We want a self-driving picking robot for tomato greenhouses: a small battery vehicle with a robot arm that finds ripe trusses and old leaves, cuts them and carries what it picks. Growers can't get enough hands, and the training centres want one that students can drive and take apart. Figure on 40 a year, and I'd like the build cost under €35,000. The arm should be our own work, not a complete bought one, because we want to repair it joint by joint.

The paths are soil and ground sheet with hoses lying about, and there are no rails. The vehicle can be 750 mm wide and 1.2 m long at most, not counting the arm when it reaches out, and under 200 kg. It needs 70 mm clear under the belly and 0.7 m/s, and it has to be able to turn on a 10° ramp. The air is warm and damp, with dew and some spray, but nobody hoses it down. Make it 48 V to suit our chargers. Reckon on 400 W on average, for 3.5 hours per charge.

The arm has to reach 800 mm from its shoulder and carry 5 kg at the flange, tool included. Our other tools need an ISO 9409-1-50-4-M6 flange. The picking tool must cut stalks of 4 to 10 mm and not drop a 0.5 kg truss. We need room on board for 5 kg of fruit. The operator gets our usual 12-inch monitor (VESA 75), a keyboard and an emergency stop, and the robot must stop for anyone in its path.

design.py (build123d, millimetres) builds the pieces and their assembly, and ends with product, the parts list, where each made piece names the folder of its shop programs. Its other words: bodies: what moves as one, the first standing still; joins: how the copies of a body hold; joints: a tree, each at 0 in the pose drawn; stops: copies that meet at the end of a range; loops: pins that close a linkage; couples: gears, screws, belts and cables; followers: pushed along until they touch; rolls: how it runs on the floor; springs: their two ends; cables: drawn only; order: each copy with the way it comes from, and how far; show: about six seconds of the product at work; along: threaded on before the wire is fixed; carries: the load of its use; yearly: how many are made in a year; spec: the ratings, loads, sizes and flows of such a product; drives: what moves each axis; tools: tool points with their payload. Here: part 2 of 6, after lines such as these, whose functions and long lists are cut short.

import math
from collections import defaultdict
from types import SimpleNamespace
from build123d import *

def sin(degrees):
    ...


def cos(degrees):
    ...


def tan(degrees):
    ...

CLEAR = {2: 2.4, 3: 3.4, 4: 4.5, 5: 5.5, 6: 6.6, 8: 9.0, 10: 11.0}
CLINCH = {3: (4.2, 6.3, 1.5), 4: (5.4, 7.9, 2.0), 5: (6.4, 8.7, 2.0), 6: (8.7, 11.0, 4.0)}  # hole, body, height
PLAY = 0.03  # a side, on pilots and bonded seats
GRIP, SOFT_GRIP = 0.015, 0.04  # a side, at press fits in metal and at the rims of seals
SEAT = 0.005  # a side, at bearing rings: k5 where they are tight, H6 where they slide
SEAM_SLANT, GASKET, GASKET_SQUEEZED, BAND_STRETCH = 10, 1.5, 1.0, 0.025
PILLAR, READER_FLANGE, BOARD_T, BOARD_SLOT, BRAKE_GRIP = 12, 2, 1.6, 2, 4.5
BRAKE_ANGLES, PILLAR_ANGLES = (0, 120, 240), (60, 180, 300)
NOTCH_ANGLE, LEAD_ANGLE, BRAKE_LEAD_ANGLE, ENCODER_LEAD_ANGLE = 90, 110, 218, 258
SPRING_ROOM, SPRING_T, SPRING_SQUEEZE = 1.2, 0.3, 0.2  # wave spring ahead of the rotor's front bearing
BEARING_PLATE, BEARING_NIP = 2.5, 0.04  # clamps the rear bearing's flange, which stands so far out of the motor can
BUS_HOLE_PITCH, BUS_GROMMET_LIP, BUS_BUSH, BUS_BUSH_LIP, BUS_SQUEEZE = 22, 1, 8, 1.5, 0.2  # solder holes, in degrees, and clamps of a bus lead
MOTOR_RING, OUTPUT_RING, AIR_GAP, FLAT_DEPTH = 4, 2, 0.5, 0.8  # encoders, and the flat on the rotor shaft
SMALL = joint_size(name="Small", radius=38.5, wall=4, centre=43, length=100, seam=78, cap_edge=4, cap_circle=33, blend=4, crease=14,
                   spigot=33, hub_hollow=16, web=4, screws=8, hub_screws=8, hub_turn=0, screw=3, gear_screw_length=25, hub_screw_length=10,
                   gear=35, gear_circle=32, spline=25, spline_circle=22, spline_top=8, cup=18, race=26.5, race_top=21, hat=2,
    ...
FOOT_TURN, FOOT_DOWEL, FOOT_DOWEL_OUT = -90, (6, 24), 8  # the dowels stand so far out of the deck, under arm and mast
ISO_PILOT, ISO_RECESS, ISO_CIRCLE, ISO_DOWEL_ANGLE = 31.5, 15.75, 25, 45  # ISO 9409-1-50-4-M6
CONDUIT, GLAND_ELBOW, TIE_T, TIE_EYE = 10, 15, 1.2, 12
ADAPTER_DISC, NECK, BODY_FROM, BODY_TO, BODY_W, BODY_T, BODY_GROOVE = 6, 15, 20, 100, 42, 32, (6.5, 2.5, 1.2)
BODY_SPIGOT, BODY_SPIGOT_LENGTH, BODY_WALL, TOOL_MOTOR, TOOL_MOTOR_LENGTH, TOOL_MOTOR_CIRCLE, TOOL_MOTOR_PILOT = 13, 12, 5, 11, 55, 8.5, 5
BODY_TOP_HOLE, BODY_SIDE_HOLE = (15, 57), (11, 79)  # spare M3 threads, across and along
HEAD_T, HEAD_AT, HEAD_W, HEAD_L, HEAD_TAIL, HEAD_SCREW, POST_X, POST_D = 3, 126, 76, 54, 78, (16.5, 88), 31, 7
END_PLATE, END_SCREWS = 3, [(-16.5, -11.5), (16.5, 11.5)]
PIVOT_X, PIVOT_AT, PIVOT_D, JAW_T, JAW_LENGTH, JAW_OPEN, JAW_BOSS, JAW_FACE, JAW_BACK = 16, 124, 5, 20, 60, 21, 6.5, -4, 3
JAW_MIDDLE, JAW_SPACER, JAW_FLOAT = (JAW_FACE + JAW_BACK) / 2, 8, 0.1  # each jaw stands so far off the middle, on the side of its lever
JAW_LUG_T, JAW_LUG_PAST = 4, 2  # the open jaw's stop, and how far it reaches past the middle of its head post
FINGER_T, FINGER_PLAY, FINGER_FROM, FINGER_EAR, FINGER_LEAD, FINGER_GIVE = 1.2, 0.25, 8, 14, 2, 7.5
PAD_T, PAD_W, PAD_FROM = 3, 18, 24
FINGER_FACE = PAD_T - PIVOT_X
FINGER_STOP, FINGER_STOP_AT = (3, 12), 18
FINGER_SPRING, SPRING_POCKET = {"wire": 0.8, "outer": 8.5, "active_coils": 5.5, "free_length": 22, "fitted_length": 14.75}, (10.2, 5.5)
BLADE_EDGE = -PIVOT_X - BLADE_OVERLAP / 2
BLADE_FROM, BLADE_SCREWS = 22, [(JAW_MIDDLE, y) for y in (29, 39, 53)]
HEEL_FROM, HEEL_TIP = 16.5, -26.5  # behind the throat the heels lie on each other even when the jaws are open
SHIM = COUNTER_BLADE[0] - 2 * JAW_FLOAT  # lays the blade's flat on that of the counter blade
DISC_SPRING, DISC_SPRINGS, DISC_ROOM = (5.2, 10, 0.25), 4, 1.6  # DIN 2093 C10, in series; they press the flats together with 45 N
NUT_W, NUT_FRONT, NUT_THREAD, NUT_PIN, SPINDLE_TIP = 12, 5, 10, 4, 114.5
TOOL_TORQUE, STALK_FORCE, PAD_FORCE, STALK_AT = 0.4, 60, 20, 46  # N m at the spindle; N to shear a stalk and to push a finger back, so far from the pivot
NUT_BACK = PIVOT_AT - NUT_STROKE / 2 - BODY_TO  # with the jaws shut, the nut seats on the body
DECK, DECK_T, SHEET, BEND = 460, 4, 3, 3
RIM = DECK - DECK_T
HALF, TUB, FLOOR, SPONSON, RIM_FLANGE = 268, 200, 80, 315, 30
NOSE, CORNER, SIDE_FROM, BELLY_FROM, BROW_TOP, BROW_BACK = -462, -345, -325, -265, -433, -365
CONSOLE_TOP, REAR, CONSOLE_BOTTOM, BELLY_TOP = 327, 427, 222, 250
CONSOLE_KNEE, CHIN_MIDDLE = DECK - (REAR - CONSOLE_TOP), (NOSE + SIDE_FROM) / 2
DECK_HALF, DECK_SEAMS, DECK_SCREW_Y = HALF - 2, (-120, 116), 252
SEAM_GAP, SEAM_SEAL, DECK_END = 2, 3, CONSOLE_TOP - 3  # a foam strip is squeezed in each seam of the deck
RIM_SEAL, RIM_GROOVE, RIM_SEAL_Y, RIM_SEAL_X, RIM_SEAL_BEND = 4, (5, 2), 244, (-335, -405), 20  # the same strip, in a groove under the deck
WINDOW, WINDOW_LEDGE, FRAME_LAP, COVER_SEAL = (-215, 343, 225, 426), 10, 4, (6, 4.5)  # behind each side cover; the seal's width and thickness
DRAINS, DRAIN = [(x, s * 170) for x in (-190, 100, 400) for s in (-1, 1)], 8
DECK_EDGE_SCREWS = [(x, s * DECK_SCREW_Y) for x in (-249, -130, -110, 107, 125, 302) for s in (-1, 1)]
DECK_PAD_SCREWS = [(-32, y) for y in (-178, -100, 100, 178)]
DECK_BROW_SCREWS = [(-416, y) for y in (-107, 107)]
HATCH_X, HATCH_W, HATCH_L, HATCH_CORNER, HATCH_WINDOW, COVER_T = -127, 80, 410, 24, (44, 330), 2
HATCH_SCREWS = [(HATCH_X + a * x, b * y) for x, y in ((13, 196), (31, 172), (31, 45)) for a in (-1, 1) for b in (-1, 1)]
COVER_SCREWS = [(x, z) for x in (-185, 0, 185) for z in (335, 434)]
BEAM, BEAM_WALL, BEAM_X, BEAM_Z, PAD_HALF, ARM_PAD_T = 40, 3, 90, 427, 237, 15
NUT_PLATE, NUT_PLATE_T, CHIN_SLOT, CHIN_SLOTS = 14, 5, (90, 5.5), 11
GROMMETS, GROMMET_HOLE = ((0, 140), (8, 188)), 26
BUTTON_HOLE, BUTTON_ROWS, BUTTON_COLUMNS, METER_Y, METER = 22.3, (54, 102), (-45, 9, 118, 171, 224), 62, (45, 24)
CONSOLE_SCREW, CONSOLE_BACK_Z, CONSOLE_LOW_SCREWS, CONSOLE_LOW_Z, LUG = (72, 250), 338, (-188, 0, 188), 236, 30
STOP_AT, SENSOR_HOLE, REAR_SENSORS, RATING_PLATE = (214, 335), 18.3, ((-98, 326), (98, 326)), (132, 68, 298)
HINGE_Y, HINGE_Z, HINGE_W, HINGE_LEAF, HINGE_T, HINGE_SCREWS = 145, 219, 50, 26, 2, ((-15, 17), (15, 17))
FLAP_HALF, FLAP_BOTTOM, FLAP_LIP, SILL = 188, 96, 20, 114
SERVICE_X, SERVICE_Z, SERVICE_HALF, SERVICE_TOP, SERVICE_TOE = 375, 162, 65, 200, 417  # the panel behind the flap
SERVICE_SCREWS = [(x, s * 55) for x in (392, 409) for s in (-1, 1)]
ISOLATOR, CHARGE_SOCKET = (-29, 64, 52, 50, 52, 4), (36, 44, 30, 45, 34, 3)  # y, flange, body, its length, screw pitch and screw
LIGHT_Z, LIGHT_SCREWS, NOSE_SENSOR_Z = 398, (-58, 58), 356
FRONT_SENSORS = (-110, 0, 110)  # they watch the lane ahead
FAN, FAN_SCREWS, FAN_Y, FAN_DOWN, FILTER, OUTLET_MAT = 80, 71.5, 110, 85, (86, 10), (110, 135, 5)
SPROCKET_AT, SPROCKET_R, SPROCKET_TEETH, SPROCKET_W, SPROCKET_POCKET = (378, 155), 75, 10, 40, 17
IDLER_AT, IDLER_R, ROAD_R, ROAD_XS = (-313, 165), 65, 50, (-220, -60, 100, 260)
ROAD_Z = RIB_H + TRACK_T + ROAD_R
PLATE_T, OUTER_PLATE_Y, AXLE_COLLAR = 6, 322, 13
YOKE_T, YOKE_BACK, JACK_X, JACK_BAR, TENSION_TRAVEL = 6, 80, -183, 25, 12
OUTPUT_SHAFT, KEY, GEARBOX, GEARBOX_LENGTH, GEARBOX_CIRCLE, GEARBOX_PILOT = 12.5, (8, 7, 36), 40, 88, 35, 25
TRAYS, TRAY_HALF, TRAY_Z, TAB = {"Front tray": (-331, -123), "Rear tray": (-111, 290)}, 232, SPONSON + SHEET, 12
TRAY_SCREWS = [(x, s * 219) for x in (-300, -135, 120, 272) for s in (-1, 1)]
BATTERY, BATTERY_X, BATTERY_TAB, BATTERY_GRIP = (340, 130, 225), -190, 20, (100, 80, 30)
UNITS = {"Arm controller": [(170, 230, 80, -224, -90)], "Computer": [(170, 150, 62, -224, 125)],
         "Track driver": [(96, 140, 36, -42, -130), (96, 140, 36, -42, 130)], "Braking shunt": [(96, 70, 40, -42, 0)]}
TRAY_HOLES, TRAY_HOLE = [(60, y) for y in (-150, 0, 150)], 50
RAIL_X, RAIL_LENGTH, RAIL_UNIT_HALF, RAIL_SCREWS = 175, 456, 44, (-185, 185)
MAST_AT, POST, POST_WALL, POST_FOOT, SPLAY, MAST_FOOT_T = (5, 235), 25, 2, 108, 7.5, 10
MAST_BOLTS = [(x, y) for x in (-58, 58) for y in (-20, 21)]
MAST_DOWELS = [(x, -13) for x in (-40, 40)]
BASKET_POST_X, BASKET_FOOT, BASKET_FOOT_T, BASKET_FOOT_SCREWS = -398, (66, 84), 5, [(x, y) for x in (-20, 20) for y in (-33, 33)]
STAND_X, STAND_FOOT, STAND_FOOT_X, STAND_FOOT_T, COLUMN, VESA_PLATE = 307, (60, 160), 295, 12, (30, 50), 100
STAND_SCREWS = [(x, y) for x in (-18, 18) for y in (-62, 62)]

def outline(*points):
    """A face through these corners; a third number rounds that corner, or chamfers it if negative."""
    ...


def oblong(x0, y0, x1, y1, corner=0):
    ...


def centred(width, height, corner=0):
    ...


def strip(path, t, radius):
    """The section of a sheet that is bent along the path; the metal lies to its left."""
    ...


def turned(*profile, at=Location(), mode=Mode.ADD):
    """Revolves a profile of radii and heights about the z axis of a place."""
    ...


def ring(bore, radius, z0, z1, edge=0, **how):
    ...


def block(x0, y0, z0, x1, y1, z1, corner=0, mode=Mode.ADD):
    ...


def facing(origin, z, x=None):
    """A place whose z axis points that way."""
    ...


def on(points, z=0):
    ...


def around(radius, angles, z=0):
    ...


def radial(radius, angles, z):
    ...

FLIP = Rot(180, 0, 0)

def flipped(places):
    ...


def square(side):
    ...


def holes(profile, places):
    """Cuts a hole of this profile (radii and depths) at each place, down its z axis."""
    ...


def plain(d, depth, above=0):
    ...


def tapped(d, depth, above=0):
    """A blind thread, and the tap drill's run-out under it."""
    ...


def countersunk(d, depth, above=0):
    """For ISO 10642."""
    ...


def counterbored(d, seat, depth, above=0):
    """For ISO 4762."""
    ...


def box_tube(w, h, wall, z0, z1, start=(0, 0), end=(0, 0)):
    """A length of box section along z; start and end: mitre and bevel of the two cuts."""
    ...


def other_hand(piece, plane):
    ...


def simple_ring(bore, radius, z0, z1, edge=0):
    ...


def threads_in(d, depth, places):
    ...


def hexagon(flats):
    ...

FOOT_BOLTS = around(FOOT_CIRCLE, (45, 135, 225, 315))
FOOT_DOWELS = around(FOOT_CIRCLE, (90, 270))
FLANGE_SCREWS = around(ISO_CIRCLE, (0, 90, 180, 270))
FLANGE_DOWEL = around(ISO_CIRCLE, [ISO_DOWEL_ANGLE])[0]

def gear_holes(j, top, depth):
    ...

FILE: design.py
def make_adapter_plate(j):
    """Between gear and motor; its boss stands in the flexspline, and holds the shaft seal and the front bearing, which slides against its spring."""
    seat, seal, seal_from, top = j.bearing[1] / 2 + SEAT, j.shaft_seal[1] / 2, j.shaft_seal_to - j.shaft_seal[2], j.can + 3
    boss = j.bearing[1] / 2 + 3
    with BuildPart() as part:
        turned((seal - 1.5, j.boss_from), (boss, j.boss_from, -0.5), (boss, j.adapter), (j.gear, j.adapter, -0.3), (j.gear, j.can), (j.stator, j.can),
               (j.stator, top, -0.5), (j.stator - 1.5, top), (j.stator - 1.5, j.can), (seat, j.can, -0.4), (seat, j.spring), (seal, j.spring, -0.3),
               (seal, seal_from), (seal - 1.5, seal_from))
        gear_holes(j, j.can, j.plate)
    return part.part


def make_motor_can(j):
    """Holds the stator and the rear bearing, which is the fixed one: its flange lies between a shoulder and the bearing plate.
    The phase wires leave by a notch in its rear corner, inside its outline, and so pass the housing's ledge with it."""
    seat, bore = j.bearing[1] / 2 + SEAT, j.stator + PLAY
    recess, shoulder = j.bearing_flange[0] / 2 + 0.4, j.bearing_to - j.bearing_flange[1]
    with BuildPart() as part:
        turned((bore, j.can, -0.5), (j.gear, j.can), (j.gear, j.ledge, -0.3), (j.can_radius, j.ledge), (j.can_radius, j.can_to, -0.5),
               (recess, j.can_to), (recess, shoulder), (seat, shoulder, -0.3), (seat, j.rear_bearing), (j.stator - 1, j.rear_bearing),
               (j.stator - 1, j.stack_to), (bore, j.stack_to))
        gear_holes(j, j.ledge, j.plate)
        holes(plain(3, j.can_to - j.rear_bearing), around(j.brake_circle, BRAKE_ANGLES, j.can_to))
        with BuildSketch(Plane(Rot(0, 0, NOTCH_ANGLE) * Pos(0, 0, j.notch_from))):
            with Locations((j.stator + 4.5, 0)):
                SlotCenterToCenter(10, j.notch)
        extrude(amount=j.can_to - j.notch_from, mode=Mode.SUBTRACT)
    return part.part


def make_bearing_plate(j):
    """The brake's screws draw it onto the rear bearing's outer ring. That bearing takes the wave generator's thrust both ways:
    160 N in a large joint and 50 N in a small one, at peak torque."""
    with BuildPart() as part:
        ring(j.bearing[1] / 2 - 0.5, j.brake, 0, BEARING_PLATE)
        holes(plain(CLEAR[3], BEARING_PLATE), around(j.brake_circle, BRAKE_ANGLES, BEARING_PLATE))
    return part.part


def make_stator(j):
    top = j.stack_to + j.end_turns
    with BuildPart() as part:
        turned((j.stator_bore + 1, j.stator_from), (j.stator - 2, j.stator_from, 1.5), (j.stator - 2, j.stack_from), (j.stator, j.stack_from),
               (j.stator, j.stack_to), (j.stator - 2, j.stack_to),
               (j.stator - 2, top, 1.5), (j.stator_bore + 1, top), (j.stator_bore, j.stack_to), (j.stator_bore, j.stack_from))
    return part.part


def make_rotor(j):
    return simple_ring(j.rotor_seat + PLAY, j.stator_bore - 0.5, j.stack_from, j.stack_to, 0.4)


def shaft_seats(j):
    """The ground radii: under the nose's seal, the wave generator, the shaft seal and the bearings."""
    return j.nose_seal[0] / 2, j.journal - 0.5 + GRIP, j.journal - 0.02, j.journal + SEAT


def rotor_shaft_blank(j):
    """The rear bearing's inner ring is pressed against a shoulder, and a circlip stands behind it."""
    nose, press, track, seat = shaft_seats(j)
    groove, wall = j.circlip[0] / 2, j.bearing_to + j.circlip[2]
    free, disc, collar = j.journal - 0.15, j.journal - 0.5 - PLAY, j.rotor_seat + 1.5
    with BuildPart() as part:
        turned((j.shaft_bore, j.shaft_from), (nose, j.shaft_from, -0.5), (nose, j.wave_from), (press, j.wave_from + 0.5), (press, j.spline_top - 0.5),
               (free, j.spline_top - 0.5), (free, j.boss_from - 1), (track, j.boss_from), (track, j.front_bearing - 1), (seat, j.front_bearing - 0.5),
               (seat, j.can), (j.rotor_seat, j.can), (j.rotor_seat, j.stack_from - 2), (collar, j.stack_from - 2), (collar, j.stack_from),
               (j.rotor_seat, j.stack_from), (j.rotor_seat, j.rear_bearing), (seat, j.rear_bearing), (seat, wall - j.circlip[1]),
               (groove, wall - j.circlip[1]), (groove, wall), (seat, wall), (seat, j.disc_from, -0.2),
               (disc, j.disc_from), (disc, j.motor_ring), (j.journal - 1, j.motor_ring), (j.journal - 1, j.shaft_to, -0.3),
               (j.shaft_bore, j.shaft_to, -0.3))
    return part.part


def make_rotor_shaft(j):
    """The flat at its rear drives the brake's disc, and takes the set screw of the encoder's ring."""
    with BuildPart() as part:
        add(rotor_shaft_blank(j))
        block(-j.journal, -j.journal, j.flat_from, j.journal, -j.flat, j.shaft_to, mode=Mode.SUBTRACT)
    return part.part


def pillar_threads(j):
    return around(j.brake_circle, PILLAR_ANGLES, j.brake_to)


def make_brake_body(j):
    slot = j.brake_circle - 3.8
    with BuildPart() as part:
        turned((j.journal + 3.5, j.brake_from), (j.brake, j.brake_from), (j.brake, j.brake_to, -0.4), (j.journal + 3.5, j.brake_to),
               (j.journal + 3.5, j.brake_from + 4.2),
               (slot, j.brake_from + 4.2), (slot, j.brake_from + 1.8), (j.journal + 3.5, j.brake_from + 1.8))
        holes(counterbored(3, j.brake_length - BRAKE_GRIP, j.brake_length), around(j.brake_circle, BRAKE_ANGLES, j.brake_to))
        holes(plain(3, 7), pillar_threads(j))
    return part.part


def make_brake_disc(j):
    """Its D bore slides onto the shaft, between a shoulder and the encoder's ring."""
    hub, rim, z, top = j.journal + 3, j.brake_circle - 4.3, j.brake_from, j.motor_ring - 0.1
    with BuildPart() as part:
        turned((j.journal - 0.5, j.disc_from), (hub, j.disc_from), (hub, z + 2), (rim, z + 2), (rim, z + 4), (hub, z + 4), (hub, top), (j.journal - 0.5, top))
        block(-5, -j.journal, j.flat_from + 0.5, 5, -j.flat - PLAY, top)
    return part.part


def ring_screw(j, radius):
    return radial(radius, [270], j.motor_ring + MOTOR_RING / 2)[0]


def ring_thread(j):
    return threads_in(2, j.brake_circle - 5.5 - j.journal, [ring_screw(j, j.brake_circle - 6.5)])


def make_motor_encoder_ring(j):
    rim = j.brake_circle - 6.5
    with BuildPart() as part:
        ring(j.journal - 1 + PLAY, rim, j.motor_ring, j.shaft_to)
        holes(plain(2, rim - j.flat), [ring_screw(j, rim)])
    return part.part


def make_output_encoder_ring(j):
    bore, rim, top = j.tube + PLAY, j.brake_circle - 10, j.output_ring + OUTPUT_RING
    with BuildPart() as part:
        turned((bore, j.output_ring), (rim, j.output_ring), (rim, top), (j.tube + 0.8, top), (j.tube + 0.8, j.reader_head), (bore, j.reader_head))
    return part.part


def make_encoder_reader(j):
    """One head over each of the two magnetic rings, and a boss that slides over the cable tube's bearing."""
    wall, z, seat, top = j.brake_circle - 5.5, j.brake_to, j.tube_bearing[1] / 2 + SEAT, j.reader_head + j.tube_bearing[2]
    with BuildPart() as part:
        turned((wall, z), (j.brake, z), (j.brake, z + READER_FLANGE), (wall + 1.5, z + READER_FLANGE), (wall + 1.5, j.reader_head + 1.5),
               (seat + 2, j.reader_head + 1.5), (seat + 2, top), (seat, top), (seat, j.reader_head, -0.3), (wall - 3.5, j.reader_head),
               (wall - 3.5, j.output_ring), (wall, j.output_ring))
        holes(plain(CLEAR[3], READER_FLANGE), around(j.brake_circle, PILLAR_ANGLES, z + READER_FLANGE))
    return part.part


def make_board_pillar():
    with BuildPart() as part:
        extrude(hexagon(5), PILLAR)
        ring(0, 1.5, -6, 0)
        holes(plain(3, 6), [Pos(0, 0, PILLAR)])
    return part.part


def board_slot(j, grow=0):
    """Oblong, so that the grommet can't turn in it."""
    with BuildSketch() as sketch:
        SlotCenterToCenter(BOARD_SLOT, 2 * (j.board_hole + grow), rotation=90)
    return sketch.sketch


def make_drive_board(j):
    with BuildPart() as part:
        ring(0, j.board_radius, 0, BOARD_T)
        extrude(board_slot(j), BOARD_T, mode=Mode.SUBTRACT)
        for core, d in ((1, j.bus_drill), (-1, j.bus_drill), (-2, SMALL.bus_drill)):
            holes(plain(d, BOARD_T), [Pos(0, 0, BOARD_T) * bus_hole(j, core)])
        holes(plain(3.2, BOARD_T), around(j.brake_circle, PILLAR_ANGLES, BOARD_T))
    return part.part


def bus_hole(j, core):
    """Where a core of the tube's lead is soldered in: minus is 1, the CAN pair 0, plus -1, and plus behind the board's fuse -2."""
    return around(j.bus_holes, [180 - core * BUS_HOLE_PITCH])[0]


def core_spot(j, core, z=0):
    """The cores lie in a triangle about the tube's axis, clear of its wall."""
    return around(j.core_pitch / math.sqrt(3), [180 - 120 * core], z)[0]


def make_bus_grommet(j, core):
    """Grips the lead in the board, so that no twist reaches the solder; slit, to go round the cores."""
    top = BOARD_T + BUS_GROMMET_LIP
    with BuildPart() as part:
        extrude(board_slot(j, BUS_SQUEEZE), BOARD_T)
        extrude(Pos(0, 0, BOARD_T) * board_slot(j, BUS_GROMMET_LIP), BUS_GROMMET_LIP)
        extrude(board_slot(j, 0.7), -BUS_GROMMET_LIP, taper=40)
        holes(plain(core, top + BUS_GROMMET_LIP), [core_spot(j, k, top) for k in (-1, 0, 1)])
    return part.part


def make_bus_bush(j, core):
    """Grips the lead in the mouth of the tube and turns with it, so that the cores twist only between bush and grommet; slit likewise."""
    with BuildPart() as part:
        turned((0, -BUS_BUSH_LIP), (j.tube - 0.5, -BUS_BUSH_LIP, -0.5), (j.tube - 0.5, 0), (j.tube_bore + BUS_SQUEEZE, 0),
               (j.tube_bore + BUS_SQUEEZE, BUS_BUSH, -0.6), (0, BUS_BUSH))
        holes(plain(core, BUS_BUSH + BUS_BUSH_LIP), [core_spot(j, k, BUS_BUSH) for k in (-1, 0, 1)])
    return part.part


def make_foot_plug():
    """Screw-in socket M20 with its square plug, which a stirrup latches."""
    with BuildPart() as part:
        turned((0, -8), (10, -8), (10, 0), (12.5, 0), (12.5, 4), (10, 4), (10, 52, -2), (0, 52))
        block(-13, -13, 4, 13, 13, 19, 6)
        block(-14, -14, 20, 14, 14, 45, 3)
        for s in (-1, 1):
            ring(0, 2.5, 10, 18, 0.5, at=facing((0, 0, 11), (0, s, 0)))
            ring(0, 2.5, 10, 18, 0.5, at=facing((0, 0, 27), (0, s, 0)))
            extrude(Plane.XZ.offset(s * 15.5) * outline((5, 6, 4), (5, 32, 4), (-18, 38), (-18, 29), (-5, 6, 4)), 1, both=True)
        block(-18, -16.5, 29, -16, 16.5, 37)
    return part.part


def make_flange_socket():
    with BuildPart() as part:
        turned((2.5, -7), (6, -7), (6, 0), (7.5, 0), (7.5, 2, -0.5), (4, 2), (4, 3), (0, 3), (0, 1), (2.5, 1))
    return part.part


# ---------------------------------------------------------------- gripping and cutting tool

SIDE = Plane.XZ  # the plane in which the jaws swing; its normal is -y
BODY_SCREWS = [facing((s * BODY_W / 2, 0, BODY_FROM + 7), (s, 0, 0)) for s in (-1, 1)]
MOTOR_SCREWS = around(TOOL_MOTOR_CIRCLE, (0, 180))
TOOL_CABLE = facing((-BODY_W / 2, 0, BODY_FROM + 18), (-1, 0, 0), (0, 0, -1))


def make_tool_adapter():
    spigot, end = BODY_SPIGOT - PLAY, BODY_FROM + BODY_SPIGOT_LENGTH
    with BuildPart() as part:
        turned((0, -4), (ISO_RECESS - PLAY, -4, -0.6), (ISO_RECESS - PLAY, 0), (ISO_PILOT, 0), (ISO_PILOT, ADAPTER_DISC, -0.5),
               (NECK, ADAPTER_DISC, 2), (NECK, BODY_FROM - END_PLATE), (spigot, BODY_FROM - END_PLATE), (spigot, end, -0.6), (0, end))
        holes(plain(CLEAR[6], ADAPTER_DISC), [Pos(0, 0, ADAPTER_DISC) * p for p in FLANGE_SCREWS])
        holes(plain(6 - 2 * GRIP, ADAPTER_DISC), [Pos(0, 0, ADAPTER_DISC) * FLANGE_DOWEL])
        holes(tapped(4, 9.5), [p * Pos(0, 0, spigot - BODY_W / 2) for p in BODY_SCREWS])
    return part.part


def head_screws(points, y):
    return [facing((s * x, y, z), (0, math.copysign(1, y), 0)) for x, z in points for s in (-1, 1)]


def make_tool_body():
    with BuildPart() as part:
        block(-BODY_W / 2, -BODY_T / 2, BODY_FROM, BODY_W / 2, BODY_T / 2, BODY_TO, -1)
        for s in (-1, 1):
            for x in (-BODY_GROOVE[0], BODY_GROOVE[0]):
                extrude(Plane.XZ.offset(s * BODY_T / 2) * Pos(x, 0) * centred(BODY_GROOVE[1], 3 * BODY_TO), -s * BODY_GROOVE[2], mode=Mode.SUBTRACT)
        turned((0, BODY_FROM), (BODY_SPIGOT + 0.5, BODY_FROM), (BODY_SPIGOT, BODY_FROM + 0.5), (BODY_SPIGOT, BODY_FROM + BODY_SPIGOT_LENGTH + 1),
               (TOOL_MOTOR + 0.25, BODY_FROM + BODY_SPIGOT_LENGTH + 1),
               (TOOL_MOTOR + 0.25, BODY_TO - BODY_WALL), (TOOL_MOTOR_PILOT + 0.05, BODY_TO - BODY_WALL), (TOOL_MOTOR_PILOT + 0.05, BODY_TO),
               (0, BODY_TO), mode=Mode.SUBTRACT)
        holes(counterbored(2, 2.2, BODY_WALL), [Pos(0, 0, BODY_TO) * p for p in MOTOR_SCREWS])
        holes(countersunk(4, BODY_W / 2 - BODY_SPIGOT + 0.5), BODY_SCREWS)
        holes(plain(8, BODY_W / 2 - TOOL_MOTOR + 1), [TOOL_CABLE])
        holes(tapped(3, 7), [p for s in (-1, 1) for p in head_screws([HEAD_SCREW, BODY_TOP_HOLE], s * BODY_T / 2)])
        holes(tapped(3, 5), [facing((s * BODY_W / 2, k * BODY_SIDE_HOLE[0], BODY_SIDE_HOLE[1]), (s, 0, 0)) for s in (-1, 1) for k in (-1, 1)])
        holes(tapped(3, 7), flipped(on(END_SCREWS, BODY_FROM)))
    return part.part


def make_end_plate():
    with BuildPart() as part:
        block(-BODY_W / 2, -BODY_T / 2, BODY_FROM - END_PLATE, BODY_W / 2, BODY_T / 2, BODY_FROM, 1)
        holes(plain(2 * BODY_SPIGOT + 0.5, END_PLATE), [Pos(0, 0, BODY_FROM)])
        holes(countersunk(3, END_PLATE), flipped(on(END_SCREWS, BODY_FROM - END_PLATE)))
    return part.part


def make_head_plate():
    """Flat, with y along the tool."""
    corner, w = HEAD_L / 2, BODY_W / 2
    with BuildPart() as part:
        with BuildSketch() as sketch:
            with Locations((0, HEAD_AT)):
                SlotOverall(HEAD_W, HEAD_L)
            add(oblong(-w, HEAD_TAIL, w, HEAD_AT, 2))
            fillet([v for v in sketch.vertices() if abs(abs(v.X) - w) < 0.01 and HEAD_AT - corner < v.Y < HEAD_AT], 8)
        extrude(amount=HEAD_T)
        holes(countersunk(3, HEAD_T), on([(s * x, y) for x, y in (HEAD_SCREW, (POST_X, HEAD_AT)) for s in (-1, 1)], HEAD_T))
        holes(plain(PIVOT_D - 2 * GRIP, HEAD_T), on([(s * PIVOT_X, PIVOT_AT) for s in (-1, 1)], HEAD_T))
    return part.part


def make_head_post():
    with BuildPart() as part:
        ring(0, POST_D / 2, -BODY_T / 2, BODY_T / 2, 0.3)
        holes(tapped(3, 8), [Pos(0, 0, BODY_T / 2), Pos(0, 0, -BODY_T / 2) * FLIP])
    return part.part


def make_jaw():
    """Flat, about its pivot, shut, with y along the finger; the forked lever is half as thick. Open, the lug on its back lies on the head post."""
    lever, tip, prong = Rot(0, 0, JAW_OPEN / 2), PIVOT_X + 3, 4.8
    post = (Rot(0, 0, JAW_OPEN) * Pos(POST_X - PIVOT_X, HEAD_AT - PIVOT_AT)).position
    lug, lug_end = post.Y + POST_D / 2, post.X + JAW_LUG_PAST
    with BuildPart() as part:
        with BuildSketch(Plane.XY.offset(-JAW_T / 2)):
            Circle(JAW_BOSS)
            add(outline((JAW_FACE, 0), (JAW_BACK, 0), (JAW_BACK, JAW_LENGTH, 1), (JAW_FACE, JAW_LENGTH, 1)))
            add(outline((0, 0), (JAW_BOSS, 0), (JAW_BOSS, lug, 2), (lug_end, lug, 1), (lug_end, lug + JAW_LUG_T, 1), (JAW_BACK, lug + JAW_LUG_T, 2),
                        (JAW_BACK, FINGER_STOP_AT), (0, FINGER_STOP_AT)))
        extrude(amount=JAW_T)
        extrude(Pos(0, 0, 0.2) * lever * oblong(-tip, -prong, 0, prong, 1), JAW_T / 2 - 0.2)
        with BuildSketch(Plane(lever)):
            with Locations((-tip, 0)):
                SlotCenterToCenter(7.4, NUT_PIN + 0.08)
        extrude(amount=JAW_T, mode=Mode.SUBTRACT)
        holes(plain(PIVOT_D + 0.03, JAW_T), [Pos(0, 0, JAW_T / 2)])
        holes(tapped(3, 6.5), on(BLADE_SCREWS, JAW_T / 2) + flipped(on(BLADE_SCREWS, -JAW_T / 2)))
        holes(plain(FINGER_STOP[0] - 2 * GRIP, JAW_T), [Pos(JAW_MIDDLE, FINGER_STOP_AT, JAW_T / 2)])
        holes(plain(*SPRING_POCKET), [facing((JAW_FACE, STALK_AT, 0), (-1, 0, 0))])
    return part.part


FINGER_HALF = JAW_T / 2 + FINGER_PLAY + FINGER_T
SPRING_SPIGOT = facing((FINGER_FACE + FINGER_T, STALK_AT, 0), (1, 0, 0))


def finger_plan(*front):
    """What is cut off a flange, to leave its eye on the pivot and these corners."""
    with BuildSketch() as scrap:
        Rectangle(JAW_LENGTH, 3 * JAW_LENGTH)
        add(outline((FINGER_FACE - 1, FINGER_FROM), (-JAW_BOSS, FINGER_FROM, 1.5), (-JAW_BOSS, -JAW_BOSS, 6), (JAW_BOSS, -JAW_BOSS, 6), (JAW_BOSS, 4, 4), *front),
            mode=Mode.SUBTRACT)
    return scrap.sketch


def make_anvil_finger():
    """A channel that straddles its jaw and turns on the jaw's spacers. The upper flange covers the spring, and its slot ends the swing
    on a pin; the lower one is short, and leaves room for the blades."""
    ear, lap, play = 2 * FINGER_T - FINGER_HALF, JAW_FACE + 2, 0.15
    lead, back = ((Rot(0, 0, turn) * Pos(JAW_MIDDLE, FINGER_STOP_AT)).position for turn in (-FINGER_LEAD, FINGER_GIVE))
    swing = back - lead
    with BuildPart() as part:
        extrude(Plane.XZ * strip([(10, FINGER_HALF), (FINGER_FACE, FINGER_HALF), (FINGER_FACE, -FINGER_HALF), (10, -FINGER_HALF)], FINGER_T, FINGER_T),
                JAW_LENGTH + 1, both=True)
        extrude(Pos(0, 0, ear) * finger_plan((JAW_BACK + 1, FINGER_STOP_AT + 3, 3), (lap, FINGER_STOP_AT + 7, 2), (lap, JAW_LENGTH, 1), (FINGER_FACE - 1, JAW_LENGTH)),
                2 * FINGER_HALF, mode=Mode.SUBTRACT)
        extrude(Pos(0, 0, ear) * finger_plan((JAW_FACE, FINGER_EAR, 3), (FINGER_FACE - 1, FINGER_EAR)), -FINGER_HALF, mode=Mode.SUBTRACT)
        with BuildSketch():
            with Locations(lead + swing / 2):
                SlotOverall(swing.length + FINGER_STOP[0], FINGER_STOP[0] + 2 * play, rotation=math.degrees(math.atan(swing.Y / swing.X)))
        extrude(amount=FINGER_HALF, mode=Mode.SUBTRACT)
        holes(plain(JAW_SPACER + 0.1, 2 * FINGER_HALF), [Pos(0, 0, FINGER_HALF)])
        holes(plain(CLINCH[3][0], FINGER_T), [SPRING_SPIGOT])
    return part.part


def make_blade_finger():
    return other_hand(make_anvil_finger(), Plane.XY)


def make_jaw_pad():
    with BuildPart() as part:
        extrude(oblong(-PAD_W / 2, PAD_FROM, PAD_W / 2, JAW_LENGTH - 1.5, 1), PAD_T)
    return part.part


def make_finger_spring():
    radius = FINGER_SPRING["outer"] / 2
    return simple_ring(radius - FINGER_SPRING["wire"], radius, 0, FINGER_SPRING["fitted_length"])


def blade_blank(z0, z1):
    with BuildPart() as part:
        extrude(Pos(0, 0, z0) * outline((JAW_BACK, BLADE_FROM), (JAW_BACK, JAW_LENGTH), (BLADE_EDGE, JAW_LENGTH), (BLADE_EDGE, BLADE_FROM + 3),
                                        (BLADE_EDGE + 4, BLADE_FROM + 3, 1), (BLADE_EDGE + 4, BLADE_FROM, 1), (HEEL_TIP, BLADE_FROM, 1),
                                        (HEEL_TIP, HEEL_FROM, 1), (JAW_FACE, HEEL_FROM, 3)), z1 - z0)
        holes(plain(CLEAR[3], z1 - z0), on(BLADE_SCREWS, z1))
    return part.part


def make_blade(blade):
    """Blade and counter blade shear past each other with their ground flats in contact; the bevel runs out in a notch."""
    t, bevel = blade
    with BuildPart() as part:
        add(blade_blank(0, t))
        extrude(Plane.XZ.offset(-JAW_LENGTH) * outline((BLADE_EDGE, 0), (BLADE_EDGE + t / tan(bevel), t), (BLADE_EDGE, t)), JAW_LENGTH - BLADE_FROM - 1,
                mode=Mode.SUBTRACT)
    return part.part


def make_blade_shim():
    with BuildPart() as part:
        block(JAW_FACE, BLADE_FROM, 0, JAW_BACK, JAW_LENGTH, SHIM, 1)
        holes(plain(CLEAR[3], SHIM), on(BLADE_SCREWS, SHIM))
    return part.part


SPACER_LENGTH = (BODY_T - JAW_T) / 2 - JAW_FLOAT


def make_jaw_spacer():
    return simple_ring(PIVOT_D / 2 + 0.05, JAW_SPACER / 2, 0, SPACER_LENGTH)


def make_spring_spacer():
    """Its collar takes the disc springs."""
    bore, collar, top = PIVOT_D / 2 + 0.05, DISC_SPRING[1] / 2 + 0.5, SPACER_LENGTH - DISC_ROOM
    with BuildPart() as part:
        turned((bore, 0), (JAW_SPACER / 2, 0, -0.2), (JAW_SPACER / 2, top - 2), (collar, top - 2), (collar, top), (bore, top))
    return part.part


def make_disc_springs():
    """The stack as one, drawn a little higher than its room."""
    bore, outside, t = DISC_SPRING
    rise = (DISC_ROOM + SPRING_SQUEEZE - t) / DISC_SPRINGS
    with BuildPart() as part:
        for k in range(DISC_SPRINGS):
            (low, high), z = (bore / 2, outside / 2) if k % 2 else (outside / 2, bore / 2), k * rise - SPRING_SQUEEZE / 2
            turned((low, z), (high, z + rise), (high, z + rise + t), (low, z + t))
    return part.part


def make_drive_nut():
    """A fork about its cross pin; it slides between the head plates. Spindle, slots and pivots run in food-grade grease (NSF H1)."""
    half, gap = BODY_T / 2 - 0.15, JAW_T / 2 + JAW_FLOAT + 0.3
    with BuildPart() as part:
        block(-NUT_W / 2, -half, -NUT_BACK, NUT_W / 2, half, NUT_FRONT)
        extrude(Plane.YZ * oblong(-gap, NUT_THREAD - NUT_BACK, gap, 20, 2.5), NUT_W, both=True, mode=Mode.SUBTRACT)
        holes(plain(6, NUT_THREAD), [Pos(0, 0, -NUT_BACK) * FLIP])
        holes(plain(NUT_PIN - 2 * GRIP, 2 * half), [facing((0, half, 0), (0, 1, 0))])
    return part.part


TOOL_MOTOR_THREADS = [Pos(0, 0, BODY_TO - BODY_WALL) * p for p in MOTOR_SCREWS]


def make_tool_motor():
    face = BODY_TO - BODY_WALL
    with BuildPart() as part:
        turned((0, face - TOOL_MOTOR_LENGTH), (TOOL_MOTOR, face - TOOL_MOTOR_LENGTH, -1), (TOOL_MOTOR, face), (TOOL_MOTOR_PILOT, face),
               (TOOL_MOTOR_PILOT, face + 3), (3.05, face + 3), (3.05, face - 12), (0, face - 12))
        holes(plain(2, 5), TOOL_MOTOR_THREADS)
    return part.part


def make_tool_gland():
    """An angled gland, M8, that takes the conduit."""
    with BuildPart() as part:
        turned((0, -6), (4, -6), (4, 0), (5.5, 0), (5.5, 4), (4.5, 4), (4.5, GLAND_ELBOW), (0, GLAND_ELBOW))
        ring(0, 6.5, -6, 9, 1, at=Pos(0, 0, GLAND_ELBOW) * Rot(0, 90, 0))
        ring(0, 2.2, -6, GLAND_ELBOW, mode=Mode.SUBTRACT)
        ring(0, CONDUIT / 2, -3, 9, at=Pos(0, 0, GLAND_ELBOW) * Rot(0, 90, 0), mode=Mode.SUBTRACT)
    return part.part


def make_tool_spindle():
    return simple_ring(0, 3, BODY_TO - BODY_WALL - 11.9, SPINDLE_TIP, 0.5)


# ---------------------------------------------------------------- hull

WALL = Plane.XZ.offset(-HALF)  # outside of the upper wall on the mast's side; its normal points inward
TUB_WALL = Plane.XZ.offset(-TUB)
SLOPE = facing((CONSOLE_TOP, 0, DECK), (1, 0, 1), (1, 0, -1))  # x runs down the console
BACK = facing((REAR, 0, 0), (1, 0, 0), (0, 1, 0))  # x across, y up
BELLY_BACK = BACK * Pos(0, 0, -SHEET)
FRONT = facing((NOSE, 0, 0), (-1, 0, 0), (0, -1, 0))
BELLY_SLANT = math.degrees(math.atan((BELLY_FROM - SIDE_FROM) / (SPONSON - FLOOR)))
BELLY_FRONT = facing((SIDE_FROM, 0, SPONSON), (-cos(BELLY_SLANT), 0, -sin(BELLY_SLANT)), (sin(BELLY_SLANT), 0, -cos(BELLY_SLANT)))  # x runs down it
NOSE_HALF = HALF - (CORNER - NOSE)
FACETS = [facing(((CORNER + NOSE) / 2, s * (HALF + NOSE_HALF) / 2, 0), (-1, s, 0), (-s, -1, 0)) for s in (-1, 1)]
AXLES = [(x, ROAD_Z) for x in ROAD_XS]
FRAME_TIES = [(-95, 150), (60, 150), (215, 150)]
GEARBOX_SCREWS = [(SPROCKET_AT[0] + GEARBOX_CIRCLE * cos(a), SPROCKET_AT[1] + GEARBOX_CIRCLE * sin(a)) for a in (45, 135, 225, 315)]
HINGE_HOLES = {side: [(s * HINGE_Y + y, HINGE_Z + side * z) for s in (-1, 1) for y, z in HINGE_SCREWS] for side in (-1, 1)}


def unit_screws(length, width, height, x, y, tab=TAB):
    rows = (0,) if width < 100 else (-width / 2 + 12, width / 2 - 12)
    return [(x + s * (length + tab) / 2, y + row) for s in (-1, 1) for row in rows]


BATTERY_PLACE = Pos(BATTERY_X, 0, FLOOR + SHEET + PLATE_T) * Rot(0, 0, 90)
BATTERY_SCREWS = unit_screws(*BATTERY, 0, 0, BATTERY_TAB)
SERVICE = facing((SERVICE_X, 0, SERVICE_Z), (1, 0, 0), (0, 1, 0))  # x across, y up
NOSE_SENSORS = [at * Pos(-s * 25, NOSE_SENSOR_Z) for s, at in zip((-1, 1), FACETS)] + [FRONT * Pos(y, NOSE_SENSOR_Z) for y in FRONT_SENSORS]
DECK_DOWELS = FOOT_DOWELS + on([(MAST_AT[0] + x, MAST_AT[1] + y) for x, y in MAST_DOWELS])


def through(plane, face, depth=SHEET):
    """Cuts a window through a sheet whose outside is that plane."""
    extrude(plane * face, -depth, mode=Mode.SUBTRACT)


def outside(plane):
    """A wall's plane as a place for holes: the same x and y, seen from outside."""
    return lambda points: [plane.location * p * FLIP for p in on(points)]


def window(inset=0):
    x0, z0, x1, z1 = WINDOW
    return oblong(x0 + inset, z0 + inset, x1 - inset, z1 - inset, WINDOW_LEDGE + 4 - inset)

def make_right_hull_side():
    """Tub wall, sponson, upper wall and rim in one sheet."""
    end, low = REAR - SHEET, RIM - SHEET - BEND
    under_console = CONSOLE_TOP + DECK - SHEET * math.sqrt(2)
    with BuildPart() as part:
        extrude(Plane.YZ.offset(SIDE_FROM) * strip([(TUB, FLOOR), (TUB, SPONSON), (HALF, SPONSON), (HALF, RIM), (HALF - RIM_FLANGE, RIM)], SHEET, BEND),
                end - SIDE_FROM)
        extrude(WALL * outline((CONSOLE_TOP - 1, DECK), (CONSOLE_TOP - 1, low), (under_console - low, low), (end, under_console - end, BEND + 1),
                               (end, SPONSON + 20), (end + 5, SPONSON + 20), (end + 5, DECK)),
                RIM_FLANGE, mode=Mode.SUBTRACT)
        extrude(TUB_WALL * outline((SIDE_FROM, FLOOR), (BELLY_FROM, FLOOR), (SIDE_FROM + 4 * tan(BELLY_SLANT), SPONSON - 4), (SIDE_FROM, SPONSON - 4)),
                SHEET, mode=Mode.SUBTRACT)
        extrude(WALL * window(), SHEET, mode=Mode.SUBTRACT)
        holes(plain(3, SHEET), outside(WALL)(COVER_SCREWS))
        holes(plain(2 * GEARBOX_PILOT + 0.5, SHEET), outside(TUB_WALL)([SPROCKET_AT]))
        holes(plain(CLEAR[6], SHEET), outside(TUB_WALL)(GEARBOX_SCREWS))
        holes(plain(22, SHEET), outside(TUB_WALL)([(JACK_X, IDLER_AT[1])] + FRAME_TIES))
        holes(plain(CLEAR[4], SHEET), on([(x, y) for x, y in DECK_EDGE_SCREWS if y > 0], RIM))
        holes(plain(3, SHEET), on([(x, y) for x, y in TRAY_SCREWS if y > 0], TRAY_Z))
        holes(plain(CLINCH[6][0], SHEET), on([(MAST_AT[0] + x, MAST_AT[1] + y) for x, y in MAST_BOLTS if y > 0], RIM))
    return part.part


def make_left_hull_side():
    return other_hand(make_right_hull_side(), Plane.XZ)


def make_window_frame():
    """Welded tight behind a side window, it makes a rebate for the cover's seal; its two posts carry the cross beams, and close their ends."""
    with BuildPart() as part:
        with BuildSketch():
            add(window(-FRAME_LAP))
            add(window(WINDOW_LEDGE), mode=Mode.SUBTRACT)
            with Locations((-BEAM_X, 0), (BEAM_X, 0)):
                add(oblong(-BEAM / 2 - FRAME_LAP, WINDOW[1], BEAM / 2 + FRAME_LAP, BEAM_Z + BEAM / 2, 2))
        extrude(amount=SHEET)
    return part.part


def make_cover_seal():
    """Soft closed-cell EPDM, drawn as it is before the cover comes down on the wall; it is squeezed by a third at the screws, and a quarter between them."""
    width, thick = COVER_SEAL
    with BuildPart() as part:
        extrude(window((WINDOW_LEDGE - width) / 2), thick)
        extrude(window((WINDOW_LEDGE + width) / 2), thick, mode=Mode.SUBTRACT)
    return part.part


def fan_places():
    return [BELLY_FRONT * Pos(FAN_DOWN, s * FAN_Y) for s in (-1, 1)]


def make_belly():
    half = TUB - SHEET
    with BuildPart() as part:
        extrude(Plane.XZ * strip([(SIDE_FROM + tan(BELLY_SLANT), SPONSON - 1), (BELLY_FROM, FLOOR), (REAR - SHEET, FLOOR), (REAR - SHEET, BELLY_TOP)],
                                 SHEET, BEND), half, both=True)
        through(BELLY_BACK, oblong(-FLAP_HALF + 14, SILL, FLAP_HALF - 14, HINGE_Z - 8, 8))
        holes(plain(CLEAR[4], SHEET), [BELLY_BACK * Pos(y, CONSOLE_LOW_Z) for y in CONSOLE_LOW_SCREWS])
        holes(plain(3, SHEET), [BELLY_BACK * p for p in on(HINGE_HOLES[1])])
        holes(plain(4, SHEET), on(SERVICE_SCREWS, FLOOR + SHEET))
        holes(plain(DRAIN, SHEET), on(DRAINS, FLOOR + SHEET))
        for fan in fan_places():
            holes(plain(CLEAR[4], SHEET), [fan * p for p in on(square(FAN_SCREWS))])
            for k in range(-3, 4):
                through(fan * Pos(10 * k, 0), centred(5.5, 72 - 2.5 * k * k, 2.7))
    return part.part


def make_service_panel():
    """Stands between the two gearboxes, and turns isolator and charging socket to the flap's window."""
    back, floor = SERVICE_X - SHEET, FLOOR + SHEET
    with BuildPart() as part:
        extrude(Plane.XZ * strip([(back, SERVICE_TOP), (back, floor), (SERVICE_TOE, floor)], SHEET, BEND), SERVICE_HALF, both=True)
        holes(plain(CLEAR[4], SHEET), on(SERVICE_SCREWS, floor + SHEET))
        for y, _, body, _, pitch, screw in (ISOLATOR, CHARGE_SOCKET):
            holes(plain(body + 1, SHEET), [SERVICE * Pos(y, 0)])
            holes(plain(screw, SHEET), [SERVICE * Pos(y, 0) * p for p in on(square(pitch))])
    return part.part


def nose_plan(inset):
    back = inset * tan(22.5)
    return [(SIDE_FROM, HALF - inset), (CORNER + back, HALF - inset), (NOSE + inset, NOSE_HALF - back), (NOSE + inset, -NOSE_HALF + back),
            (CORNER + back, -HALF + inset), (SIDE_FROM, -HALF + inset)]


BROW_LOW = RIM - (BROW_TOP - NOSE - SHEET) - SHEET * math.sqrt(2)  # where the brow's underside meets the nose
BROW_HALF = NOSE_HALF + BROW_TOP - NOSE - 6.5


def make_nose():
    facet = (CORNER - NOSE) * math.sqrt(2) / 2
    with BuildPart() as part:
        extrude(Pos(0, 0, SPONSON) * strip(nose_plan(0), SHEET, BEND), RIM - SPONSON)
        for s, at in zip((-1, 1), FACETS):
            through(at, outline((s * (facet - (BROW_TOP - NOSE) * math.sqrt(2)), RIM), (s * (facet - 3), BROW_LOW), (s * (facet + 3), BROW_LOW),
                                (s * (facet + 3), RIM)), SHEET + 3)
        holes(plain(SENSOR_HOLE, SHEET), NOSE_SENSORS)
        through(FRONT, oblong(-NOSE_HALF, BROW_LOW, NOSE_HALF, RIM), SHEET + 1)
        holes(plain(3, SHEET), [FRONT * Pos(y, LIGHT_Z) for y in LIGHT_SCREWS])
        holes(plain(9, SHEET), [FRONT * Pos(0, LIGHT_Z)])
    return part.part


def make_chin():
    plan = nose_plan(SHEET)
    with BuildPart() as part:
        extrude(Pos(0, 0, SPONSON) * outline(plan[0], *[(*p, BEND) for p in plan[1:-1]], plan[-1]), SHEET)
        with BuildSketch(Plane.XY.offset(SPONSON)):  # the cooling air leaves here
            with Locations((CHIN_MIDDLE, 0)), GridLocations(0, 2 * CHIN_SLOT[1], 1, CHIN_SLOTS):
                SlotOverall(*CHIN_SLOT)
        extrude(amount=SHEET, mode=Mode.SUBTRACT)
    return part.part


def make_brow():
    run = BROW_TOP - NOSE - SHEET + SHEET / math.sqrt(2)
    wide, narrow = BROW_HALF, NOSE_HALF - 3.8
    slant = facing((BROW_TOP, 0, RIM), (-1, 0, 1), (-1, 0, -1))
    with BuildPart() as part:
        extrude(Plane.XZ * strip([(BROW_BACK, RIM), (BROW_TOP, RIM), (BROW_TOP - run, RIM - run)], SHEET, BEND), wide, both=True)
        for s in (-1, 1):
            through(slant, outline((3, s * wide), (run * math.sqrt(2), s * narrow), (run * math.sqrt(2), s * wide)))
        holes(plain(CLEAR[4], SHEET), on(DECK_BROW_SCREWS, RIM))
        holes(plain(CLINCH[5][0], SHEET), on([(BASKET_POST_X + x, y) for x, y in BASKET_FOOT_SCREWS], RIM))
    return part.part


def make_corner_ledge():
    """Carries the deck's seal from the rim to the brow; its welds are ground flush."""
    side, corner, *_ = nose_plan(SHEET)
    rim = HALF - RIM_FLANGE
    with BuildPart() as part:
        extrude(outline((SIDE_FROM, rim), side, (*corner, BEND), (BROW_TOP, corner[1] - corner[0] + BROW_TOP), (BROW_TOP, BROW_HALF),
                        (SIDE_FROM - rim + BROW_HALF, BROW_HALF)), SHEET / 2, both=True)
    return part.part


BEAM_HALF = HALF - 2 * SHEET


def make_cross_beam():
    with BuildPart() as part:
        box_tube(BEAM, BEAM, BEAM_WALL, -BEAM_HALF, BEAM_HALF)
        holes(plain(5.5, BEAM_WALL), [facing((0, -BEAM / 2, 0), (0, -1, 0))])  # vent for welding
    return part.part


def make_arm_pad():
    with BuildPart() as part:
        block(BEAM / 2 - BEAM_X, -PAD_HALF, RIM - ARM_PAD_T, BEAM_X - BEAM / 2, PAD_HALF, RIM, 3)
        for y0, y1 in ((-215, -85), (-32, 32), (118, 210)):
            through(Pos(0, 0, RIM), oblong(-18, y0, 40, y1, 15), ARM_PAD_T)
        holes(plain(8, ARM_PAD_T), [Pos(0, 0, RIM) * p for p in FOOT_BOLTS])
        holes(plain(4, ARM_PAD_T), on(DECK_PAD_SCREWS, RIM))
        holes(plain(FOOT_DOWEL[0] - 2 * GRIP, ARM_PAD_T), [Pos(0, 0, RIM) * p for p in DECK_DOWELS])
        holes(plain(6, ARM_PAD_T), on([(MAST_AT[0] + x, MAST_AT[1] + y) for x, y in MAST_BOLTS if y < 0], RIM))
    return part.part


def make_console_lug():
    edge = HALF - SHEET - CONSOLE_SCREW[1]
    with BuildPart() as part:
        extrude(outline((-LUG / 2, -12, 5), (LUG / 2, -12, 5), (LUG / 2, edge), (-LUG / 2, edge)), -NUT_PLATE_T)
        holes(plain(4, NUT_PLATE_T), [Location()])
    return part.part


def make_nut_plate():
    with BuildPart() as part:
        extrude(centred(NUT_PLATE, NUT_PLATE, 2), NUT_PLATE_T)
        holes(plain(4, NUT_PLATE_T), [Pos(0, 0, NUT_PLATE_T)])
    return part.part


def make_battery_rail():
    (x0, _), *_, (x1, _) = BATTERY_SCREWS
    with BuildPart() as part:
        extrude(centred(x1 - x0 + BATTERY_TAB, 2 * TAB, 3), PLATE_T)
        holes(plain(5, PLATE_T), on([(x0, 0), (x1, 0)], PLATE_T))
    return part.part


BUTTONS = [SLOPE * Pos(down, y) for down in BUTTON_ROWS for y in BUTTON_COLUMNS]
METERS = [SLOPE * Pos(down, METER_Y) * Rot(0, 0, 90) for down in BUTTON_ROWS]
CONSOLE_SCREWS = [at * Pos(0, s * CONSOLE_SCREW[1]) for at in (SLOPE * Pos(CONSOLE_SCREW[0], 0), BACK * Pos(0, CONSOLE_BACK_Z) * Rot(0, 0, -90)) for s in (-1, 1)]


def make_console():
    with BuildPart() as part:
        extrude(Plane.XZ * strip([(REAR, CONSOLE_BOTTOM), (REAR, CONSOLE_KNEE), (CONSOLE_TOP + 1, DECK - 1)], SHEET, BEND), HALF, both=True)
        for s in (-1, 1):
            through(BACK, outline((s * HALF, SPONSON), (s * TUB, SPONSON - 53), (s * TUB, CONSOLE_BOTTOM), (s * HALF, CONSOLE_BOTTOM)))
        holes(plain(BUTTON_HOLE, SHEET), BUTTONS + [BACK * Pos(*STOP_AT)])
        holes(plain(SENSOR_HOLE, SHEET), [BACK * p for p in on(REAR_SENSORS)])
        holes(plain(CLEAR[4], SHEET), CONSOLE_SCREWS + [BACK * Pos(y, CONSOLE_LOW_Z) for y in CONSOLE_LOW_SCREWS])
        holes(plain(CLEAR[3], SHEET), [BACK * p for p in on(HINGE_HOLES[1])])
        for at in METERS:
            through(at, centred(*METER, 1))
    return part.part


def make_flap():
    """Flat, with y up; its lower edge is bent out for the fingers."""
    with BuildPart() as part:
        extrude(Plane.YZ * strip([(HINGE_Z - 3, 0), (FLAP_BOTTOM + SHEET, 0), (FLAP_BOTTOM + SHEET, FLAP_LIP)], SHEET, BEND), FLAP_HALF, both=True)
        holes(plain(3, SHEET), on(HINGE_HOLES[-1]))
    return part.part


def make_side_cover():
    top, end = RIM - 13, REAR - 14
    with BuildPart() as part:
        extrude(outline((SIDE_FROM + 3, SPONSON + 6, 3), (end, SPONSON + 6, 3), (end, CONSOLE_KNEE - 5, 3), (end - top + CONSOLE_KNEE - 5, top, 3),
                        (SIDE_FROM + 3, top, 3)), COVER_T)
        holes(plain(CLEAR[3], COVER_T), on(COVER_SCREWS, COVER_T))
    return part.part


def seal_ways(deck, past=0):
    """The corners of the rim's seal under the front (0), middle or rear plate, so far past the plate's ends."""
    ends = [x - SEAM_GAP / 2 + past for x in DECK_SEAMS] + [DECK_END + past]
    if deck:
        return [[(ends[deck], s * RIM_SEAL_Y), (DECK_SEAMS[deck - 1] + SEAM_GAP / 2 - past, s * RIM_SEAL_Y)] for s in (1, -1)]
    half = [(ends[0], RIM_SEAL_Y), (RIM_SEAL_X[0], RIM_SEAL_Y), (RIM_SEAL_X[1], RIM_SEAL_Y - RIM_SEAL_X[0] + RIM_SEAL_X[1])]
    return [half + [(x, -y) for x, y in half[::-1]]]


def ribbon(corners, width):
    with BuildSketch(Plane.XY.offset(RIM)) as sketch:
        add(strip(corners, width / 2, RIM_SEAL_BEND - width / 2))
        add(strip(corners[::-1], width / 2, RIM_SEAL_BEND))
    return sketch.sketch


def make_rim_seal(deck):
    """Stuck on the rim, and drawn as it is before the deck squeezes it by a third."""
    with BuildPart() as part:
        extrude(ribbon(seal_ways(deck)[0], RIM_SEAL), SEAM_SEAL)
    return part.part


def deck_plate(deck, face, x0, x1):
    """With the groove for the rim's seal, and the screws of the rim and the hatch that fall on it."""
    extrude(Pos(0, 0, RIM) * face, DECK_T)
    for corners in seal_ways(deck, 1):
        extrude(ribbon(corners, RIM_GROOVE[0]), RIM_GROOVE[1], mode=Mode.SUBTRACT)
    holes(countersunk(4, DECK_T), on([p for p in DECK_EDGE_SCREWS + DECK_PAD_SCREWS + DECK_BROW_SCREWS if x0 < p[0] < x1], DECK))
    if under_hatch := [p for p in HATCH_SCREWS if x0 < p[0] < x1]:
        holes(plain(3, DECK_T), on(under_hatch, DECK))
        through(Pos(HATCH_X, 0, DECK), centred(*HATCH_WINDOW, 10), DECK_T)


def make_front_deck():
    front, end = BROW_TOP + 2, DECK_SEAMS[0] - SEAM_GAP / 2
    nose = DECK_HALF - (CORNER - front)
    with BuildPart() as part:
        deck_plate(0, outline((end, -DECK_HALF), (end, DECK_HALF), (CORNER, DECK_HALF, 3), (front, nose, 3), (front, -nose, 3), (CORNER, -DECK_HALF, 3)),
                   front, end)
        holes(plain(CLEAR[5], DECK_T), on([(BASKET_POST_X + x, y) for x, y in BASKET_FOOT_SCREWS], DECK))
    return part.part


def make_middle_deck():
    with BuildPart() as part:
        deck_plate(1, oblong(DECK_SEAMS[0] + SEAM_GAP / 2, -DECK_HALF, DECK_SEAMS[1] - SEAM_GAP / 2, DECK_HALF), *DECK_SEAMS)
        holes(plain(CLEAR[8], DECK_T), [Pos(0, 0, DECK) * p for p in FOOT_BOLTS])
        holes(plain(CLEAR[6], DECK_T), on([(MAST_AT[0] + x, MAST_AT[1] + y) for x, y in MAST_BOLTS], DECK) + [Pos(0, 0, DECK) * p for p in DECK_DOWELS])
        holes(plain(GROMMET_HOLE, DECK_T), on(GROMMETS, DECK))
    return part.part


def make_rear_deck():
    with BuildPart() as part:
        deck_plate(2, oblong(DECK_SEAMS[1] + SEAM_GAP / 2, -DECK_HALF, DECK_END, DECK_HALF), DECK_SEAMS[1], DECK_END)
        holes(plain(CLINCH[5][0], DECK_T), on([(STAND_FOOT_X + x, y) for x, y in STAND_SCREWS], DECK))
        through(Pos(STAND_X, 0, DECK), centred(18, 38, 6), DECK_T)
    return part.part


def make_hatch():
    with BuildPart() as part:
        extrude(Pos(HATCH_X, 0) * centred(HATCH_W, HATCH_L, -HATCH_CORNER), COVER_T)
        holes(plain(CLEAR[3], COVER_T), on(HATCH_SCREWS, COVER_T))
    return part.part


def make_hatch_gasket():
    with BuildPart() as part:
        extrude(Pos(HATCH_X, 0) * centred(HATCH_W, HATCH_L, -HATCH_CORNER), GASKET)
        through(Pos(HATCH_X, 0, GASKET), centred(*HATCH_WINDOW, 10), GASKET)
        holes(plain(CLEAR[3], GASKET), on(HATCH_SCREWS, GASKET))
    return part.part


def make_deck_seal(length):
    """Stuck to the rear edge of a deck plate, and drawn as it is before the next one squeezes it."""
    with BuildPart() as part:
        block(0, -length / 2, RIM, SEAM_SEAL, length / 2, DECK)
    return part.part


def make_console_seal():
    """Stuck round the console's upper edge, and drawn as it is before the rear deck squeezes it."""
    x, z, back, face = CONSOLE_TOP + 1, DECK - 1, SHEET / math.sqrt(2), DECK_END - 1.2
    with BuildPart() as part:
        extrude(Plane.XZ * outline((face, RIM), (x + z - 2 * back - RIM, RIM), (x - back, z - back), (x, z), (CONSOLE_TOP, DECK), (face, DECK)), DECK_HALF, both=True)
    return part.part


SHORT_SEAL = DECK_HALF - HATCH_WINDOW[1] / 2
TRAY_TOP = TRAY_Z + DECK_T


def units_on(tray):
    return {piece: units for piece, units in UNITS.items() if TRAYS[tray][0] < units[0][3] < TRAYS[tray][1]}


def tray_plate(tray):
    x0, x1 = TRAYS[tray]
    block(x0, -TRAY_HALF, TRAY_Z, x1, TRAY_HALF, TRAY_TOP, 8)
    holes(plain(CLEAR[3], DECK_T), on([p for p in TRAY_SCREWS if x0 < p[0] < x1], TRAY_TOP))
    holes(plain(4, DECK_T), on([p for units in units_on(tray).values() for unit in units for p in unit_screws(*unit)], TRAY_TOP))


def make_front_tray():
    """Lifts out under the front deck, and so opens the way to the battery."""
    with BuildPart() as part:
        tray_plate("Front tray")
    return part.part


def make_rear_tray():
    """Slides out behind the console."""
    with BuildPart() as part:
        tray_plate("Rear tray")
        holes(plain(4, DECK_T), on([(RAIL_X, y) for y in RAIL_SCREWS], TRAY_TOP))
        holes(plain(TRAY_HOLE, DECK_T), on(TRAY_HOLES, TRAY_TOP))
    return part.part
